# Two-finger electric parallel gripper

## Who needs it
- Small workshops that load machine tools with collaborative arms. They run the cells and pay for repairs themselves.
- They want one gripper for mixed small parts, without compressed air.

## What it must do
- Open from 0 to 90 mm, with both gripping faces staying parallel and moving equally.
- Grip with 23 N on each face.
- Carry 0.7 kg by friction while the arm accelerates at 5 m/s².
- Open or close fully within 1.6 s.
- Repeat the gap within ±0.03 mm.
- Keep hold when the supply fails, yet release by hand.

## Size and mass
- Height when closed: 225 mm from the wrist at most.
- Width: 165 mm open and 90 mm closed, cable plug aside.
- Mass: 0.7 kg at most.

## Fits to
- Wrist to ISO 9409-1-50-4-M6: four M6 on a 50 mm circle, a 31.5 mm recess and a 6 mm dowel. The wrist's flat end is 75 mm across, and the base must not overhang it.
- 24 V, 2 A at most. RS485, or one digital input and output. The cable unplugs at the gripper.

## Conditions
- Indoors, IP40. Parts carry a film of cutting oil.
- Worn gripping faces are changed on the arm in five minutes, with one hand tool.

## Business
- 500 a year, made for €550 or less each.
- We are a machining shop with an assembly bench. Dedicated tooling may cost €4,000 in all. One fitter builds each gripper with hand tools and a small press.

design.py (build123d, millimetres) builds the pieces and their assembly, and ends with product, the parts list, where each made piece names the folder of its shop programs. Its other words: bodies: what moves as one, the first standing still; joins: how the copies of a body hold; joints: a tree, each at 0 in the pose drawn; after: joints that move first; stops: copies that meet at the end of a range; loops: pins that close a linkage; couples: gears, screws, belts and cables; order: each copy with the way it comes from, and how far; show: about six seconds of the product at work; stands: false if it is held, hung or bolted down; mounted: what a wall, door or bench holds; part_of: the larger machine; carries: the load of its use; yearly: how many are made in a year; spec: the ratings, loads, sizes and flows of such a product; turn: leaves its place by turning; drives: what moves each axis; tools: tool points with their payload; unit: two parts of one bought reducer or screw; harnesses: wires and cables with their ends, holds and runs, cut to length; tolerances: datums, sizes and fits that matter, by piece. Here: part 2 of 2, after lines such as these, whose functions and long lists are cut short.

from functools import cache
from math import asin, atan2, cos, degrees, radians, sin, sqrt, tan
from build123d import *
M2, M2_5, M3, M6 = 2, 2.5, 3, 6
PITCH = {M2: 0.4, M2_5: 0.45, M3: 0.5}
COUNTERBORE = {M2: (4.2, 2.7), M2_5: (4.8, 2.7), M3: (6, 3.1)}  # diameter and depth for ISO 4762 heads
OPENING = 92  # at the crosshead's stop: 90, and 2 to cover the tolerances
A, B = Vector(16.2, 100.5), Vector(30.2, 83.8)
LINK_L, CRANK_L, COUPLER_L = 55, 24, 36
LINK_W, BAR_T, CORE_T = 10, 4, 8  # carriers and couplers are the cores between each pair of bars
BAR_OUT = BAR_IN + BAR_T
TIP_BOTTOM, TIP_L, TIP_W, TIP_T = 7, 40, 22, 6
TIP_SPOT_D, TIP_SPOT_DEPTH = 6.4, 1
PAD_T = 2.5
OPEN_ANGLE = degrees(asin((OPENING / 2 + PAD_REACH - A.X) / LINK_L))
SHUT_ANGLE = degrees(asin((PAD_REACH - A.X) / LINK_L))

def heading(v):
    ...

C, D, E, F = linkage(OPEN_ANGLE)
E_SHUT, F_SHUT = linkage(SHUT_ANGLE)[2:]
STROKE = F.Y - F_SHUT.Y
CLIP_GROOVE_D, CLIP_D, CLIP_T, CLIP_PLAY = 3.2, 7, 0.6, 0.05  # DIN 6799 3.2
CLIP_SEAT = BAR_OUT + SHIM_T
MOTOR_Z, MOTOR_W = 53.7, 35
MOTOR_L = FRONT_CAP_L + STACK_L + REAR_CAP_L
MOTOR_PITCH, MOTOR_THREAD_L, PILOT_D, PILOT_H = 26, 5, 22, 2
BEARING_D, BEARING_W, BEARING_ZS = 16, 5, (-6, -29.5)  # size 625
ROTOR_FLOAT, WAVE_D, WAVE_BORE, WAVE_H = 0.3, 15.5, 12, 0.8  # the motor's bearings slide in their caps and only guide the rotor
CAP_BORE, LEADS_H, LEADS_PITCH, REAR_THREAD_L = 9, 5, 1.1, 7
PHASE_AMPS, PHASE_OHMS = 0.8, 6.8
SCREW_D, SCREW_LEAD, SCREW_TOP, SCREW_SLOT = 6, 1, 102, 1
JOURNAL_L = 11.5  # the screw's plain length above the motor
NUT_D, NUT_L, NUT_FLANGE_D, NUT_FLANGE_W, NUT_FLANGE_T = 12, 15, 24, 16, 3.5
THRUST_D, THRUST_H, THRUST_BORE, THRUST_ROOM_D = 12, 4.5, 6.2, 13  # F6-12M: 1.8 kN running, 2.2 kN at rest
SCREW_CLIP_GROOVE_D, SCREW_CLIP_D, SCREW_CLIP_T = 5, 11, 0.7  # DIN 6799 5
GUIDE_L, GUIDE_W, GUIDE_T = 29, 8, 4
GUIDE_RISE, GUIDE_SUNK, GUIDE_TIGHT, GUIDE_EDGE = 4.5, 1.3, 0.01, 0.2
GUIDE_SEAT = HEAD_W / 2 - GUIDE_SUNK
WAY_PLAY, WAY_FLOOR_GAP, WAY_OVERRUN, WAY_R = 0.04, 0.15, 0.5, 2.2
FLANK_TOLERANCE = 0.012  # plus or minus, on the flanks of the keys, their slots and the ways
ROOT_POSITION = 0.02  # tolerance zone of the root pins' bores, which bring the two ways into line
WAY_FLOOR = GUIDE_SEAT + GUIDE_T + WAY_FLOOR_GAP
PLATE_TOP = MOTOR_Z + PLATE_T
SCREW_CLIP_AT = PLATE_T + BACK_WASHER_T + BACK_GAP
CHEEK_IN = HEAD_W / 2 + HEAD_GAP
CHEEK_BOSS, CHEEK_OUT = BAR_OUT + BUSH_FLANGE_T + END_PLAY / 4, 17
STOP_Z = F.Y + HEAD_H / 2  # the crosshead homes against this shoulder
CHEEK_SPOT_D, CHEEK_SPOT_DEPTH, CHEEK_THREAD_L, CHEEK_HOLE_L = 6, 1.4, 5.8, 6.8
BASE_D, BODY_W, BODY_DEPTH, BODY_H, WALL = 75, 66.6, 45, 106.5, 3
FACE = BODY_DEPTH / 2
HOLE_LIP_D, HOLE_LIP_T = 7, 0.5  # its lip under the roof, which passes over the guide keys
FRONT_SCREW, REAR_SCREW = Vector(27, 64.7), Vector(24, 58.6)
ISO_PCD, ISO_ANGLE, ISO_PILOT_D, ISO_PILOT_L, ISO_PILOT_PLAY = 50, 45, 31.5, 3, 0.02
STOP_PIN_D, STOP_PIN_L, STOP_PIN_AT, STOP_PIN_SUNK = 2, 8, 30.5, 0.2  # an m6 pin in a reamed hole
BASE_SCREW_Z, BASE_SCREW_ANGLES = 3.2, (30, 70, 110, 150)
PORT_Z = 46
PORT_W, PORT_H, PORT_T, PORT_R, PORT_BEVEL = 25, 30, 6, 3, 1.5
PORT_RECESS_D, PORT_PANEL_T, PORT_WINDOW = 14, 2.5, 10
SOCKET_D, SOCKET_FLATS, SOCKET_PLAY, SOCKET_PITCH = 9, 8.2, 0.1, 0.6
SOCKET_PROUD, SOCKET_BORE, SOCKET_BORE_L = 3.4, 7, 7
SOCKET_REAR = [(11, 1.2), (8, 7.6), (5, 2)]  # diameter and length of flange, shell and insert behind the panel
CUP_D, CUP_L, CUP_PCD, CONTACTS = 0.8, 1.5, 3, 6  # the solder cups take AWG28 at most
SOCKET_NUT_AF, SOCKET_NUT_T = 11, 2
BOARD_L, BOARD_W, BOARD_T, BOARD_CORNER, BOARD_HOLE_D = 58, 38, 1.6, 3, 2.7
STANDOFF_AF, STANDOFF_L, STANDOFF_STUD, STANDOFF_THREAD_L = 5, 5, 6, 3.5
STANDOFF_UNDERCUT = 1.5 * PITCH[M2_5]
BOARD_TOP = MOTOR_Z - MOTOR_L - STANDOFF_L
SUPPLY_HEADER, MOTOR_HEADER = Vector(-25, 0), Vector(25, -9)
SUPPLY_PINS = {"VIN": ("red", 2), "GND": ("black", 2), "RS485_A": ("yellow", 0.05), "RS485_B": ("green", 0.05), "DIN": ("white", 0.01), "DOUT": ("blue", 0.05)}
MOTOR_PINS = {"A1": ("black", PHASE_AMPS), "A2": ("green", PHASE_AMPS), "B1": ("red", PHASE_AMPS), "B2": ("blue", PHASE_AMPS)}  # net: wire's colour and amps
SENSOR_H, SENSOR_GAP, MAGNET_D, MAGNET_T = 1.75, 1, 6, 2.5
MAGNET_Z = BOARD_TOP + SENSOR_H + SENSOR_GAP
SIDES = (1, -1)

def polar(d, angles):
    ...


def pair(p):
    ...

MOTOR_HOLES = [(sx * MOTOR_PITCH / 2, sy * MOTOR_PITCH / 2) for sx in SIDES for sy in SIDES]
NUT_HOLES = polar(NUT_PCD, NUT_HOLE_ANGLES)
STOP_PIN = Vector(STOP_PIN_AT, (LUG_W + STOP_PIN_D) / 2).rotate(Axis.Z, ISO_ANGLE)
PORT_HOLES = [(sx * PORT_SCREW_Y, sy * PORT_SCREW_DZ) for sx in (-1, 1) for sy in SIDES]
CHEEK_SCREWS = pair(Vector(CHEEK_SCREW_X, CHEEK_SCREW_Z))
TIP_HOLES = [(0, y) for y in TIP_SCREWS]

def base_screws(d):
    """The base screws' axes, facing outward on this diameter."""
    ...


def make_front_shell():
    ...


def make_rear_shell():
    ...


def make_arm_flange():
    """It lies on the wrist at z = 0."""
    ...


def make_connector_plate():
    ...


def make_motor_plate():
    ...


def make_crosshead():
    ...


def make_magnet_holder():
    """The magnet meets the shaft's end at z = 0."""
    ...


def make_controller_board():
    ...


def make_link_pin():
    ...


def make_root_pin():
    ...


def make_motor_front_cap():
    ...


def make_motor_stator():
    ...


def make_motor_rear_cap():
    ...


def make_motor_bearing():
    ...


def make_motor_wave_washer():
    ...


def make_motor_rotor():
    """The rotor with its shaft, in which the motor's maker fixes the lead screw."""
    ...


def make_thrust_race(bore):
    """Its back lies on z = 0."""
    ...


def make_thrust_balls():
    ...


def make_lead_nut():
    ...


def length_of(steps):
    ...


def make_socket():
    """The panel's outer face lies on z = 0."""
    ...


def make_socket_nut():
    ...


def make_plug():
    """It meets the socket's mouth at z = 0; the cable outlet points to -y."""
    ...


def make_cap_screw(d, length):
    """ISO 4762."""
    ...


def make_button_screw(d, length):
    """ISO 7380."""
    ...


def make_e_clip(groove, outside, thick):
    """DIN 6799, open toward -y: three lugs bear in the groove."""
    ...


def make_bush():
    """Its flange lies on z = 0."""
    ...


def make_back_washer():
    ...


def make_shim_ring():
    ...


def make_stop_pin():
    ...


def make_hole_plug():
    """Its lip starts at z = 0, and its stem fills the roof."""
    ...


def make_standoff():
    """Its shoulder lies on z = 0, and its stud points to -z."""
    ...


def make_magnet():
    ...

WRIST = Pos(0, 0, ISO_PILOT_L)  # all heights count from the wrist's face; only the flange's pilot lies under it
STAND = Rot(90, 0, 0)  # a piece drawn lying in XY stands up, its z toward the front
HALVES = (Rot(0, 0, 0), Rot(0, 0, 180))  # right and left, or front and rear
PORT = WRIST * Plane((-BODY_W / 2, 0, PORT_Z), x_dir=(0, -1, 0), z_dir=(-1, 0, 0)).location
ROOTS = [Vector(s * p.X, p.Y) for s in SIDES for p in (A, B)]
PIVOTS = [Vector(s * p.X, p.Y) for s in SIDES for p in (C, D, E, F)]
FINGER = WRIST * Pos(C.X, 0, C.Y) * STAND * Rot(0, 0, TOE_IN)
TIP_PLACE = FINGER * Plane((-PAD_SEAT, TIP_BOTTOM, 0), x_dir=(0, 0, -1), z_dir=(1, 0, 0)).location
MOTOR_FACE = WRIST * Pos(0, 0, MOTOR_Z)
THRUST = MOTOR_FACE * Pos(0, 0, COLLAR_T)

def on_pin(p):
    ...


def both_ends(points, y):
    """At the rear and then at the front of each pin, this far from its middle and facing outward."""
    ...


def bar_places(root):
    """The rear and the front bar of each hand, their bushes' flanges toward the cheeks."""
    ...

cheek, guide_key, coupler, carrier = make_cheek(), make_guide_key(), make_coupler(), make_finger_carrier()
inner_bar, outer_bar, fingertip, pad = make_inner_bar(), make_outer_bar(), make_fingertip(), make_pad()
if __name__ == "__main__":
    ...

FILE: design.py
    link_pin, root_pin, standoff = make_link_pin(), make_root_pin(), make_standoff()
    bush, shim, e_clip = make_bush(), make_shim_ring(), make_e_clip(CLIP_GROOVE_D, CLIP_D, CLIP_T)
    m2x5, m2x6, m2_5x12 = make_cap_screw(M2, 5), make_cap_screw(M2, 6), make_cap_screw(M2_5, 12)
    m3x8, m3x10, m3x12, m3x25 = (make_cap_screw(M3, length) for length in (8, 10, 12, 25))
    button_m2_5x4, button_m3x8 = make_button_screw(M2_5, 4), make_button_screw(M3, 8)
    assembly = Compound(children=[
        WRIST * HALVES[1] * STAND * make_rear_shell(),  # Rear shell-1
        WRIST * STAND * make_front_shell(),  # Front shell-1
        WRIST * make_arm_flange(),  # Arm flange-1
        WRIST * Pos(STOP_PIN.X, STOP_PIN.Y, STOP_PIN_SUNK) * make_stop_pin(),  # Stop pin-1
        WRIST * Pos(0, 0, BODY_H - WALL - HOLE_LIP_T) * make_hole_plug(),  # Hole plug-1
        PORT * make_connector_plate(),  # Connector plate-1
        PORT * Pos(0, 0, PORT_T) * make_socket(),  # Socket-1
        PORT * Pos(0, 0, PORT_T) * make_socket_nut(),  # Socket nut-1
        PORT * Pos(0, 0, PORT_T + SOCKET_PROUD) * make_plug(),  # Plug-1
        MOTOR_FACE * make_motor_plate(),  # Motor plate-1
        *[WRIST * half * STAND * Pos(0, 0, CHEEK_OUT) * cheek for half in reversed(HALVES)],  # Cheek
        MOTOR_FACE * make_motor_front_cap(),  # Motor front cap-1
        MOTOR_FACE * make_motor_stator(),  # Motor stator-1
        MOTOR_FACE * make_motor_rear_cap(),  # Motor rear cap-1
        *[MOTOR_FACE * Pos(0, 0, z) * make_motor_bearing() for z in BEARING_ZS],  # Motor bearing
        MOTOR_FACE * Pos(0, 0, BEARING_ZS[1] - WAVE_H) * make_motor_wave_washer(),  # Motor wave washer-1
        MOTOR_FACE * make_motor_rotor(),  # Motor rotor-1
        THRUST * make_thrust_race(SCREW_D),  # Thrust shaft race-1
        THRUST * Pos(0, 0, THRUST_H / 2) * make_thrust_balls(),  # Thrust balls-1
        THRUST * Pos(0, 0, THRUST_H) * Rot(180, 0, 0) * make_thrust_race(THRUST_BORE),  # Thrust housing race-1
        WRIST * Pos(0, 0, PLATE_TOP) * make_back_washer(),  # Back washer-1
        MOTOR_FACE * Pos(0, 0, SCREW_CLIP_AT) * make_e_clip(SCREW_CLIP_GROOVE_D, SCREW_CLIP_D, SCREW_CLIP_T),  # Screw clip-1
        WRIST * Pos(0, 0, MAGNET_Z + MAGNET_T) * make_magnet_holder(),  # Magnet holder-1
        WRIST * Pos(0, 0, MAGNET_Z) * make_magnet(),  # Encoder magnet-1
        WRIST * Pos(0, 0, BOARD_TOP - BOARD_T) * make_controller_board(),  # Controller board-1
        *[MOTOR_FACE * Pos(x, y, -MOTOR_L) * Rot(180, 0, 0) * standoff for x, y in MOTOR_HOLES],  # Standoff
        WRIST * Pos(0, 0, STOP_Z) * make_lead_nut(),  # Lead nut-1
        WRIST * Pos(0, 0, F.Y) * make_crosshead(),  # Crosshead-1
        *[place * guide_key for place in both_ends([Vector(0, F.Y)], GUIDE_SEAT)],  # Guide key
        *[place * m2x5 for place in both_ends([Vector(0, F.Y)], GUIDE_SEAT + GUIDE_T - COUNTERBORE[M2][1])],  # Key screw
        *[half * on_pin(F) * Rot(0, 0, heading(E - F)) * coupler for half in HALVES],  # Coupler
        *[place * inner_bar for place in bar_places(A)],  # Inner bar
        *[place * outer_bar for place in bar_places(B)],  # Outer bar
        *[half * FINGER * carrier for half in HALVES],  # Finger carrier
        *[half * TIP_PLACE * fingertip for half in HALVES],  # Fingertip
        *[half * TIP_PLACE * Pos(0, 0, -PAD_T) * pad for half in HALVES],  # Pad
        *[on_pin(p) * root_pin for p in ROOTS],  # Root pin
        *[place * bush for place in both_ends(ROOTS, BAR_OUT)],  # Root bush
        *[on_pin(p) * link_pin for p in PIVOTS],  # Link pin
        *[place * bush for place in both_ends(PIVOTS, CORE_T / 2)],  # Link bush
        *[place * shim for place in both_ends(PIVOTS, BAR_OUT)],  # Shim ring
        *[place * e_clip for place in both_ends(PIVOTS, CLIP_SEAT)],  # E-clip
        *[WRIST * Pos(x, y, PLATE_TOP) * m3x12 for x, y in MOTOR_HOLES],  # Motor screw
        *[WRIST * Pos(x, y, STOP_Z + NUT_FLANGE_T) * m3x10 for x, y in NUT_HOLES],  # Crosshead screw
        *[WRIST * Pos(x, y, BOARD_TOP - BOARD_T) * Rot(180, 0, 0) * button_m2_5x4 for x, y in MOTOR_HOLES],  # Board screw
        *[WRIST * half * STAND * Pos(x, y, CHEEK_OUT - CHEEK_SPOT_DEPTH) * button_m3x8 for half in reversed(HALVES) for x, y in CHEEK_SCREWS],  # Cheek screw
        *[half * TIP_PLACE * Pos(x, y, TIP_SPOT_DEPTH) * Rot(180, 0, 0) * button_m3x8 for half in HALVES for x, y in TIP_HOLES],  # Tip screw
        *[WRIST * place * m2_5x12 for place in base_screws(BASE_D - 2 * COUNTERBORE[M2_5][1])],  # Base screw
        *[WRIST * HALVES[1] * STAND * Pos(x, y, FACE - COUNTERBORE[M3][1]) * m3x8 for x, y in pair(REAR_SCREW)],  # Rear screw
        *[WRIST * STAND * Pos(x, y, FACE - COUNTERBORE[M3][1]) * m3x25 for x, y in pair(FRONT_SCREW)],  # Front screw
        *[PORT * Pos(x, y, PORT_T - COUNTERBORE[M2][1]) * m2x6 for x, y in PORT_HOLES],  # Plate screw
    ])


# ---------------------------------------------------------------- product

def point(x, y, height):
    return [x, y, ISO_PILOT_L + height]


def named(piece, *numbers):
    return [f"{piece}-{n}" for n in numbers]


def ends(piece, *pins):
    """The rear and the front copy on each of these pins."""
    return named(piece, *[2 * k + end for k in pins for end in (-1, 0)])


def pin_set(*pins):
    return named("Link pin", *pins) + ends("Shim ring", *pins) + ends("E-clip", *pins)


def put(copies, way=None, travel=40):
    return {"put": copies, "from": way, "travel": travel} if way else {"put": copies}


def clipped(end, *pins):
    """A ring and a clip on the rear or the front end of these pins."""
    numbers = [2 * k - (end == REAR) for k in pins]
    return [put(named("Shim ring", *numbers), end, 10), put(named("E-clip", *numbers), ABOVE, 6)]


def linked(n):
    """One hand, stacked on the rear cheek: each rear bar and its pins, the finger, and the front bars, which the pins bring into line."""
    c, d, e = 4 * n + 1, 4 * n + 2, 4 * n + 3
    inner_rear, inner_front, outer_rear, outer_front = (f"@bar {4 * n + k}" for k in (1, 2, 3, 4))
    return [put([outer_rear], [2 * SIDES[n], 0, -1]), put([f"Root pin-{2 * n + 2}"], FRONT), put([f"Link pin-{e}"], FRONT), *clipped(REAR, e),
            put([inner_rear], FRONT), put([f"Root pin-{2 * n + 1}"], FRONT),
            put([f"@finger {n + 1}"], FRONT), put([f"Link pin-{d}"], FRONT), put([f"Link pin-{c}"], FRONT), *clipped(REAR, c, d),
            put([outer_front], FRONT), put([inner_front], FRONT), *clipped(FRONT, c, d, e)]


def bushed(core, *pins):
    return [put([core]), put(named("Link bush", *[2 * k - 1 for k in pins]), REAR, 10), put(named("Link bush", *[2 * k for k in pins]), FRONT, 10)]


def hinge(name, on, moves, p, side, swing):
    return {"name": name, "type": "hinge", "on": on, "moves": moves, "at": point(side * p.X, 0, p.Y), "axis": [0, side, 0], "range": sorted([0, swing])}


def thread(d, pitch, start, end, male=False):
    return {"male": male, "d": d, "pitch": pitch, "from": start, "to": end}


def wires(end, pins, awg):
    return [[net, f"{end}.{k}", f"board.{k}", f"AWG{awg} PTFE {colour}", amps] for k, (net, (colour, amps)) in enumerate(pins.items(), 1)]


def flanks(width, *places):
    return [{"at": [s * width / 2, y, z], "place": FLANK_TOLERANCE} for y, z in places for s in SIDES]


def made(folder, material="aluminium 6061-T6", finish="#303032 anodised aluminium"):
    return {"folder": folder, "material": material, "finish": finish}


ABOVE, BELOW, FRONT, REAR, LEFT, RIGHT = [0, 0, 1], [0, 0, -1], [0, -1, 0], [0, 1, 0], [-1, 0, 0], [1, 0, 0]
HANDS = [(0, 1, "right"), (1, -1, "left")]  # the link pins of a hand are C, D, E and F in turn, its root pins A and B
BARS = [f"{kind} bar-{2 * n + end}" for n in (0, 1) for kind in ("Inner", "Outer") for end in (1, 2)]  # rear and front, root pin by root pin
MOTOR = f"lead screw stepper motor NEMA 14, 35 x 33, {PHASE_AMPS} A, {PHASE_OHMS} ohm, 0.18 N m, with lead screw Tr6 x 1 and bronze nut"
CONNECTOR = "push-pull connector 0B, 6 pins, 2.5 A"
THRUST_BEARING = {"bought": "thrust ball bearing F6-12M, 6 x 12 x 4.5", "material": "bearing steel 100Cr6", "finish": "ground steel"}
BUSH = {"bought": "flanged composite bush 4 x 5.5 x 4, flange 9.5", "material": "mild steel strip with sintered bronze and PTFE lining",
        "finish": "tin-plated steel", "grams": 0.6}
GRIP_N, PAYLOAD_KG, STROKE_SECONDS = 23, 0.7, 1.45
# The screw is 32% efficient at a friction of 0.12: rated thrust takes 0.14 N m, the peak all of the motor's 0.18. The rated grip takes 260 N with the pivots' friction
RATED_THRUST, PEAK_THRUST = 280, 350
CUPS_X = -BODY_W / 2 - PORT_T + PORT_PANEL_T + length_of(SOCKET_REAR) + CUP_L
LEADS_Z = MOTOR_Z - MOTOR_L + LEADS_H
WIRE_LOOP = 9  # slack for plugging in
SWING, COUPLER_SWING = OPEN_ANGLE - SHUT_ANGLE, heading(E_SHUT - F_SHUT) - heading(E - F)

product = {
    "name": "Two-finger electric parallel gripper, 90 mm",
    "yearly": 500,
    "pieces": {
        "Rear shell": made("rear_shell", "acetal POM-C", "#303032 plastic"),
        "Front shell": made("front_shell", "acetal POM-C", "#303032 plastic"),
        "Arm flange": made("arm_flange"),
        "Connector plate": made("connector_plate"),
        "Motor plate": made("motor_plate"),
        "Cheek": made("cheek"),
        "Crosshead": made("crosshead", "aluminium 7075-T6", "aluminium"),
        "Guide key": made("guide_key", "phosphor bronze", "bronze"),
        "Coupler": made("coupler", "aluminium 7075-T6"),
        "Inner bar": made("inner_bar"),
        "Outer bar": made("outer_bar"),
        "Finger carrier": made("finger_carrier"),
        "Fingertip": made("fingertip"),
        "Pad": made("pad", "rubber NBR", "#38383a rubber"),
        "Link pin": made("link_pin", "stainless steel 420", "stainless steel"),
        "Root pin": made("root_pin", "stainless steel 420", "stainless steel"),
        "Magnet holder": made("magnet_holder", "brass C360", "brass"),
        "Controller board": made("controller_board", "FR4", "green plastic"),
        "Motor front cap": {"bought": MOTOR, "material": "die-cast aluminium", "finish": "aluminium", "grams": 16,
                            "threads": [thread(M3, PITCH[M3], [x, y, 0], [x, y, -MOTOR_THREAD_L]) for x, y in MOTOR_HOLES]},
        "Motor stator": {"bought": MOTOR, "material": "laminated steel", "finish": "black paint", "grams": 85},
        "Motor rear cap": {"bought": MOTOR, "material": "die-cast aluminium", "finish": "aluminium", "grams": 15,
                           "threads": [thread(M2_5, PITCH[M2_5], [x, y, -MOTOR_L], [x, y, REAR_THREAD_L - MOTOR_L]) for x, y in MOTOR_HOLES]},
        "Motor bearing": {"bought": MOTOR, "material": "bearing steel", "finish": "steel", "grams": 4.8},
        "Motor wave washer": {"bought": MOTOR, "material": "spring steel", "finish": "steel", "grams": 0.1},
        "Motor rotor": {"bought": MOTOR, "material": "stainless steel 303", "finish": "bright steel", "grams": 43,
                        "threads": [thread(SCREW_D, SCREW_LEAD, [0, 0, JOURNAL_L], [0, 0, SCREW_TOP - MOTOR_Z], male=True)]},
        "Lead nut": {"bought": MOTOR, "material": "phosphor bronze", "finish": "bronze", "grams": 17,
                     "threads": [thread(SCREW_D, SCREW_LEAD, [0, 0, NUT_FLANGE_T - NUT_L], [0, 0, NUT_FLANGE_T])]},
        "Thrust shaft race": {**THRUST_BEARING, "grams": 0.9},
        "Thrust balls": {**THRUST_BEARING, "grams": 0.5},
        "Thrust housing race": {**THRUST_BEARING, "grams": 0.9},
        "Back washer": {"bought": "thrust washer 6.2 x 12 x 1, sintered bronze", "material": "sintered bronze", "finish": "bronze", "grams": 0.6},
        "Screw clip": {"bought": "DIN6799 5"},
        "Encoder magnet": {"bought": "MAGNET 6x2.5"},  # magnetised across its diameter
        "Socket": {"bought": f"{CONNECTOR}, panel socket M9 x 0.6", "material": "brass", "finish": "#282828 paint", "grams": 5,
                   "threads": [thread(SOCKET_D, SOCKET_PITCH, [0, 0, -PORT_PANEL_T], [0, 0, SOCKET_PROUD], male=True)]},
        "Socket nut": {"bought": "panel nut M9 x 0.6", "material": "brass", "finish": "#282828 paint", "grams": 0.7,
                       "threads": [thread(SOCKET_D, SOCKET_PITCH, [0, 0, 0], [0, 0, SOCKET_NUT_T])]},
        "Plug": {"bought": f"{CONNECTOR}, elbow plug", "material": "brass", "finish": "#282828 paint", "grams": 14},
        "Standoff": {"bought": "male-female hexagon standoff M2.5 x 5 + 6, 5 across flats, brass", "material": "brass", "finish": "brass", "grams": 1,
                     "threads": [thread(M2_5, PITCH[M2_5], [0, 0, -STANDOFF_UNDERCUT], [0, 0, -STANDOFF_STUD], male=True),
                                 thread(M2_5, PITCH[M2_5], [0, 0, STANDOFF_L], [0, 0, STANDOFF_L - STANDOFF_THREAD_L])]},
        "Stop pin": {"bought": "ISO2338 2x8"},
        "Hole plug": {"bought": "rubber plug with lip for a 6 mm hole in a 3 mm wall, head 9 x 3", "material": "rubber NBR", "finish": "#38383a rubber", "grams": 0.3},
        "Root bush": BUSH,
        "Link bush": BUSH,
        "Shim ring": {"bought": "shim ring 4 x 8 x 0.5, steel, DIN 988", "material": "steel strip, cold rolled", "finish": "steel", "grams": 0.148},
        "E-clip": {"bought": "DIN6799 3.2", "finish": "stainless steel"},
        # The front and plate screws go dry into the acetal shells. Every other screw and the socket's nut go in with medium threadlocker, which is not listed under joins
        "Motor screw": {"bought": "ISO4762 M3x12"},
        "Crosshead screw": {"bought": "ISO4762 M3x10"},
        "Key screw": {"bought": "ISO4762 M2x5"},
        "Board screw": {"bought": "ISO7380 M2.5x4"},
        "Cheek screw": {"bought": "ISO7380 M3x8"},
        "Tip screw": {"bought": "ISO7380 M3x8", "finish": "blackened steel"},
        "Base screw": {"bought": "ISO4762 M2.5x12", "finish": "blackened steel"},
        "Rear screw": {"bought": "ISO4762 M3x8", "finish": "stainless steel"},
        "Front screw": {"bought": "ISO4762 M3x25", "finish": "stainless steel"},
        "Plate screw": {"bought": "ISO4762 M2x6", "finish": "stainless steel"},
    },
    "bodies": {
        "housing": ["Rear shell-1"],
        "rotor": ["Motor rotor-1", "Thrust shaft race-1", "Screw clip-1", "Magnet holder-1", "Encoder magnet-1"],
        "crosshead": ["Crosshead-1", "Lead nut-1", *ends("Guide key", 1), *ends("Key screw", 1), *named("Crosshead screw", 1, 2, 3, 4), *pin_set(4, 8)],
        **{f"{hand} {body}": copies for n, side, hand in HANDS for body, copies in {
            "coupler": [f"Coupler-{n + 1}", *ends("Link bush", 4 * n + 3, 4 * n + 4)],
            "inner link": [f"Inner bar-{2 * n + 1}", f"Root bush-{4 * n + 1}", *pin_set(4 * n + 1)],
            "front inner link": [f"Inner bar-{2 * n + 2}", f"Root bush-{4 * n + 2}"],
            "outer link": [*ends("Outer bar", n + 1), *ends("Root bush", 2 * n + 2), *pin_set(4 * n + 2, 4 * n + 3)],
            "finger": [f"Finger carrier-{n + 1}", f"Fingertip-{n + 1}", f"Pad-{n + 1}", *ends("Tip screw", n + 1), *ends("Link bush", 4 * n + 1, 4 * n + 2)],
        }.items()},
    },
    "joins": [
        ["Stop pin-1", "Rear shell-1", "press"],
        *[[f"Root bush-{k}", bar, "press"] for k, bar in enumerate(BARS, 1)],
        *[[copy, f"Finger carrier-{n + 1}", "press"] for n in (0, 1) for copy in ends("Link bush", 4 * n + 1, 4 * n + 2)],
        *[[copy, f"Coupler-{n + 1}", "press"] for n in (0, 1) for copy in ends("Link bush", 4 * n + 3, 4 * n + 4)],
        *[[f"Pad-{n}", f"Fingertip-{n}", "glue"] for n in (1, 2)],
        ["Plug-1", "Socket-1", "snap"],
        ["Magnet holder-1", "Motor rotor-1", "glue"],
        ["Encoder magnet-1", "Magnet holder-1", "glue"],
    ],
    "joints": [
        {"name": "grip", "type": "slide", "on": "housing", "moves": "crosshead", "at": point(0, 0, F.Y), "axis": [0, 0, 1], "range": [-STROKE, 0]},
        {"name": "motor", "type": "hinge", "on": "housing", "moves": "rotor", "at": point(0, 0, MOTOR_Z), "axis": [0, 0, 1]},
        *[joint for n, side, hand in HANDS for joint in (
            hinge(f"{hand} A", "housing", f"{hand} inner link", A, side, -SWING),
            hinge(f"{hand} front A", "housing", f"{hand} front inner link", A, side, -SWING),
            hinge(f"{hand} B", "housing", f"{hand} outer link", B, side, -SWING),
            hinge(f"{hand} D", f"{hand} outer link", f"{hand} finger", D, side, SWING),
            hinge(f"{hand} F", "crosshead", f"{hand} coupler", F, side, -COUPLER_SWING))],
    ],
    "loops": [{"between": [f"{hand} {first}", f"{hand} {second}"], "at": point(side * p.X, 0, p.Y), "axis": [0, 1, 0]}
              for n, side, hand in HANDS for first, second, p in (("coupler", "outer link", E), ("finger", "inner link", C), ("front inner link", "inner link", C))],
    "couples": [{"follows": "motor", "drive": "grip", "ratio": -360 / SCREW_LEAD, "between": ["Motor rotor-1", "Lead nut-1"], "unit": True}],
    "stops": [{"joint": "grip", "at": 0, "between": ["Crosshead-1", "Cheek-1"]}, {"joint": "grip", "at": -STROKE, "between": ["Pad-1", "Pad-2"]}],
    "drives": [{"joint": "grip", "by": ["Motor stator-1", "Motor rotor-1"], "rated": RATED_THRUST, "peak": PEAK_THRUST, "speed": 7, "brake": False}],
    "tools": [{"on": f"Pad-{n + 1}", "at": point(side * OPENING / 2, 0, C.Y + TIP_BOTTOM + TIP_L / 2), "payload_kg": PAYLOAD_KG / 2} for n, side, hand in HANDS],
    # Supply: 24 V, 2 A at most, from the arm through the socket and the Supply harness to J1, behind a 2 A fuse, a series diode and a surge clamp.
    # Logic: 3.3 V, 0.1 A, from the board's step-down converter.
    # Motor: two phases of 0.8 A, 1.13 A at the crest, each from a bridge that regulates its current with mixed decay, through J2 and the Motor harness.
    # The board limits the closing current by jaw position to what 23 N a face takes, so that the jaws can't crush a hand.
    # There is no brake: the lead screw locks itself, and the squeezed pads keep the grip when the current is cut.
    # Encoder: the angle sensor stands on the board under the rotor's magnet and needs no cable.
    # RS485, the input and the output share the Supply harness. The arm's stop circuit cuts the 24 V.
    # The Supply harness's PTFE wires bear 2.2 A, and each has a shrink sleeve over its solder cup.
    "harnesses": [
        {"name": "Supply", "after": "Socket nut-1",
         "ends": {"socket": {"on": "Socket-1", "by": "solder", "at": point(CUPS_X, 0, PORT_Z), "out": RIGHT,
                             "pins": {str(k): point(CUPS_X, y, PORT_Z + z) for k, (y, z) in enumerate(polar(CUP_PCD, range(0, 360, 360 // CONTACTS)), 1)}},
                  "board": {"board": "Controller board-1", "ref": "J1", "after": "Plate screw-1"}},
         "runs": [["socket", 36, point(SUPPLY_HEADER.X, -WIRE_LOOP, PORT_Z - WIRE_LOOP), "board"]],
         "wires": wires("socket", SUPPLY_PINS, 28)},
        {"name": "Motor", "after": "Board screw-1",
         "ends": {"motor": {"on": "Motor rear cap-1", "by": "lead", "at": point(MOTOR_W / 2, 0, LEADS_Z), "out": RIGHT, "row": REAR, "pitch": LEADS_PITCH},
                  "board": {"board": "Controller board-1", "ref": "J2"}},
         "runs": [["motor", 30, point(MOTOR_HEADER.X, MOTOR_HEADER.Y / 2, LEADS_Z + WIRE_LOOP), "board"]],
         "wires": wires("motor", MOTOR_PINS, 26)},
    ],
    "order": [
        *[{"group": f"coupler {n + 1}", "steps": bushed(f"Coupler-{n + 1}", 4 * n + 3, 4 * n + 4)} for n in (0, 1)],
        *[{"group": f"finger {n + 1}", "steps": [
            *bushed(f"Finger carrier-{n + 1}", 4 * n + 1, 4 * n + 2),
            *[put(copies, [-side, 0, 0], 20) for copies in ([f"Fingertip-{n + 1}"], [f"Pad-{n + 1}"], ends("Tip screw", n + 1))]]} for n, side, hand in HANDS],
        *[{"group": f"bar {k}", "steps": [put([bar]), put([f"Root bush-{k}"], REAR if k % 2 else FRONT, 10)]} for k, bar in enumerate(BARS, 1)],
        {"group": "crosshead", "steps": [
            put(["Crosshead-1"]), put(["Lead nut-1"], ABOVE), put(named("Crosshead screw", 1, 2, 3, 4), ABOVE),
            put(["Guide key-1"], REAR), put(["Key screw-1"], REAR), put(["Guide key-2"], FRONT), put(["Key screw-2"], FRONT),
            put(["@coupler 1"], ABOVE), put(["Link pin-4"], FRONT), put(["@coupler 2"], ABOVE), put(["Link pin-8"], FRONT),
            *clipped(REAR, 4, 8), *clipped(FRONT, 4, 8)]},
        {"group": "mechanism", "steps": [
            put(["Motor front cap-1", "Motor stator-1", "Motor rear cap-1", *named("Motor bearing", 1, 2), "Motor wave washer-1", "Motor rotor-1"]),
            put(["Magnet holder-1"], BELOW), put(["Encoder magnet-1"], BELOW),
            put(["Thrust shaft race-1", "Thrust balls-1", "Thrust housing race-1"], ABOVE, 60),
            put(["Motor plate-1"], ABOVE, 60), put(named("Motor screw", 1, 2, 3, 4), ABOVE),
            put(["Back washer-1"], ABOVE, 60), put(["Screw clip-1"], REAR, 10),
            put(["@crosshead"], ABOVE),  # drawn on by turning the screw
            put(["Cheek-1"], REAR), put(named("Cheek screw", 1, 2), REAR),  # each cheek is held down on its feet while it is screwed fast
            *linked(0), *linked(1),
            put(["Cheek-2"], FRONT), put(named("Cheek screw", 3, 4), FRONT),
            put(named("Standoff", 1, 2, 3, 4), BELOW), put(["Controller board-1"], BELOW), put(named("Board screw", 1, 2, 3, 4), BELOW)]},
        {"group": "port", "steps": [put(["Connector plate-1"]), put(["Socket-1"], RIGHT), put(["Socket nut-1"], LEFT)]},
        put(["Rear shell-1"]), put(["Stop pin-1"], BELOW),
        put(["@mechanism"], FRONT, 60), put(named("Rear screw", 1, 2), REAR),
        put(["@port"], LEFT), put(named("Plate screw", 1, 2), LEFT),
        put(["Hole plug-1"], FRONT),
        put(["Front shell-1"], FRONT, 60), put(named("Front screw", 1, 2), FRONT),
        put(named("Plate screw", 3, 4), LEFT),
        {**put(["Arm flange-1"], BELOW), "turn": {"at": [0, 0, 0], "axis": ABOVE, "angle": -ISO_ANGLE}},
        *[put([f"Base screw-{k}"], [x, y, 0]) for k, (x, y) in enumerate(polar(2, BASE_SCREW_ANGLES), 1)],
        put(["Plug-1"], LEFT),
    ],
    "show": [{"move": {"grip": -STROKE}, "seconds": STROKE_SECONDS}, {"move": {"grip": 0}, "seconds": STROKE_SECONDS},
             {"move": {"grip": -0.6 * STROKE}, "seconds": 1}, {"move": {"grip": -0.6 * STROKE}, "seconds": 1}, {"move": {"grip": 0}, "seconds": 1}],
    "carries": [{"on": named("Pad", 1, 2), "newtons": 9.81 * PAYLOAD_KG}],
    # The height counts the flange's pilot, which sinks into the wrist. IP40 is intended for the room of motor and board, under the motor plate, and still to be tested; the link slots are open
    "spec": {"size": [None, BASE_D, round(C.Y + TIP_BOTTOM + TIP_L) + ISO_PILOT_L], "grams": 700, "volts": 24, "watts": 48, "ip": 40,
             "mates": [["Arm flange-1", f"PCD {ISO_PCD}"]],
             "work": [{"drive": "grip", "by": "motor", "out": "right B", "travel": round(SWING), "newtons": 2 * GRIP_N * LINK_L, "rated": RATED_THRUST}],
             "loads": [{"on": f"Pad-{n + 1}", "newtons": GRIP_N, "way": [side, 0, 0]} for n, side, hand in HANDS]},
    "tolerances": {
        "Cheek": {"features": [*flanks(GUIDE_W + WAY_PLAY, (F.Y, (CHEEK_IN + WAY_FLOOR) / 2 - CHEEK_OUT)),
                               *[{"at": [p.X, p.Y, (CHEEK_BOSS - CHEEK_OUT) / 2], "size": "H7", "position": ROOT_POSITION} for p in ROOTS]]},
        "Guide key": {"features": flanks(GUIDE_W, (0, GUIDE_T / 2))},
        "Crosshead": {"features": flanks(GUIDE_W - GUIDE_TIGHT, *[(s * (GUIDE_SEAT + GUIDE_SUNK / 2), 0) for s in SIDES])},
    },
    "stands": False,
    "mounted": ["Arm flange-1"],
    "part_of": "collaborative robot arm",
}
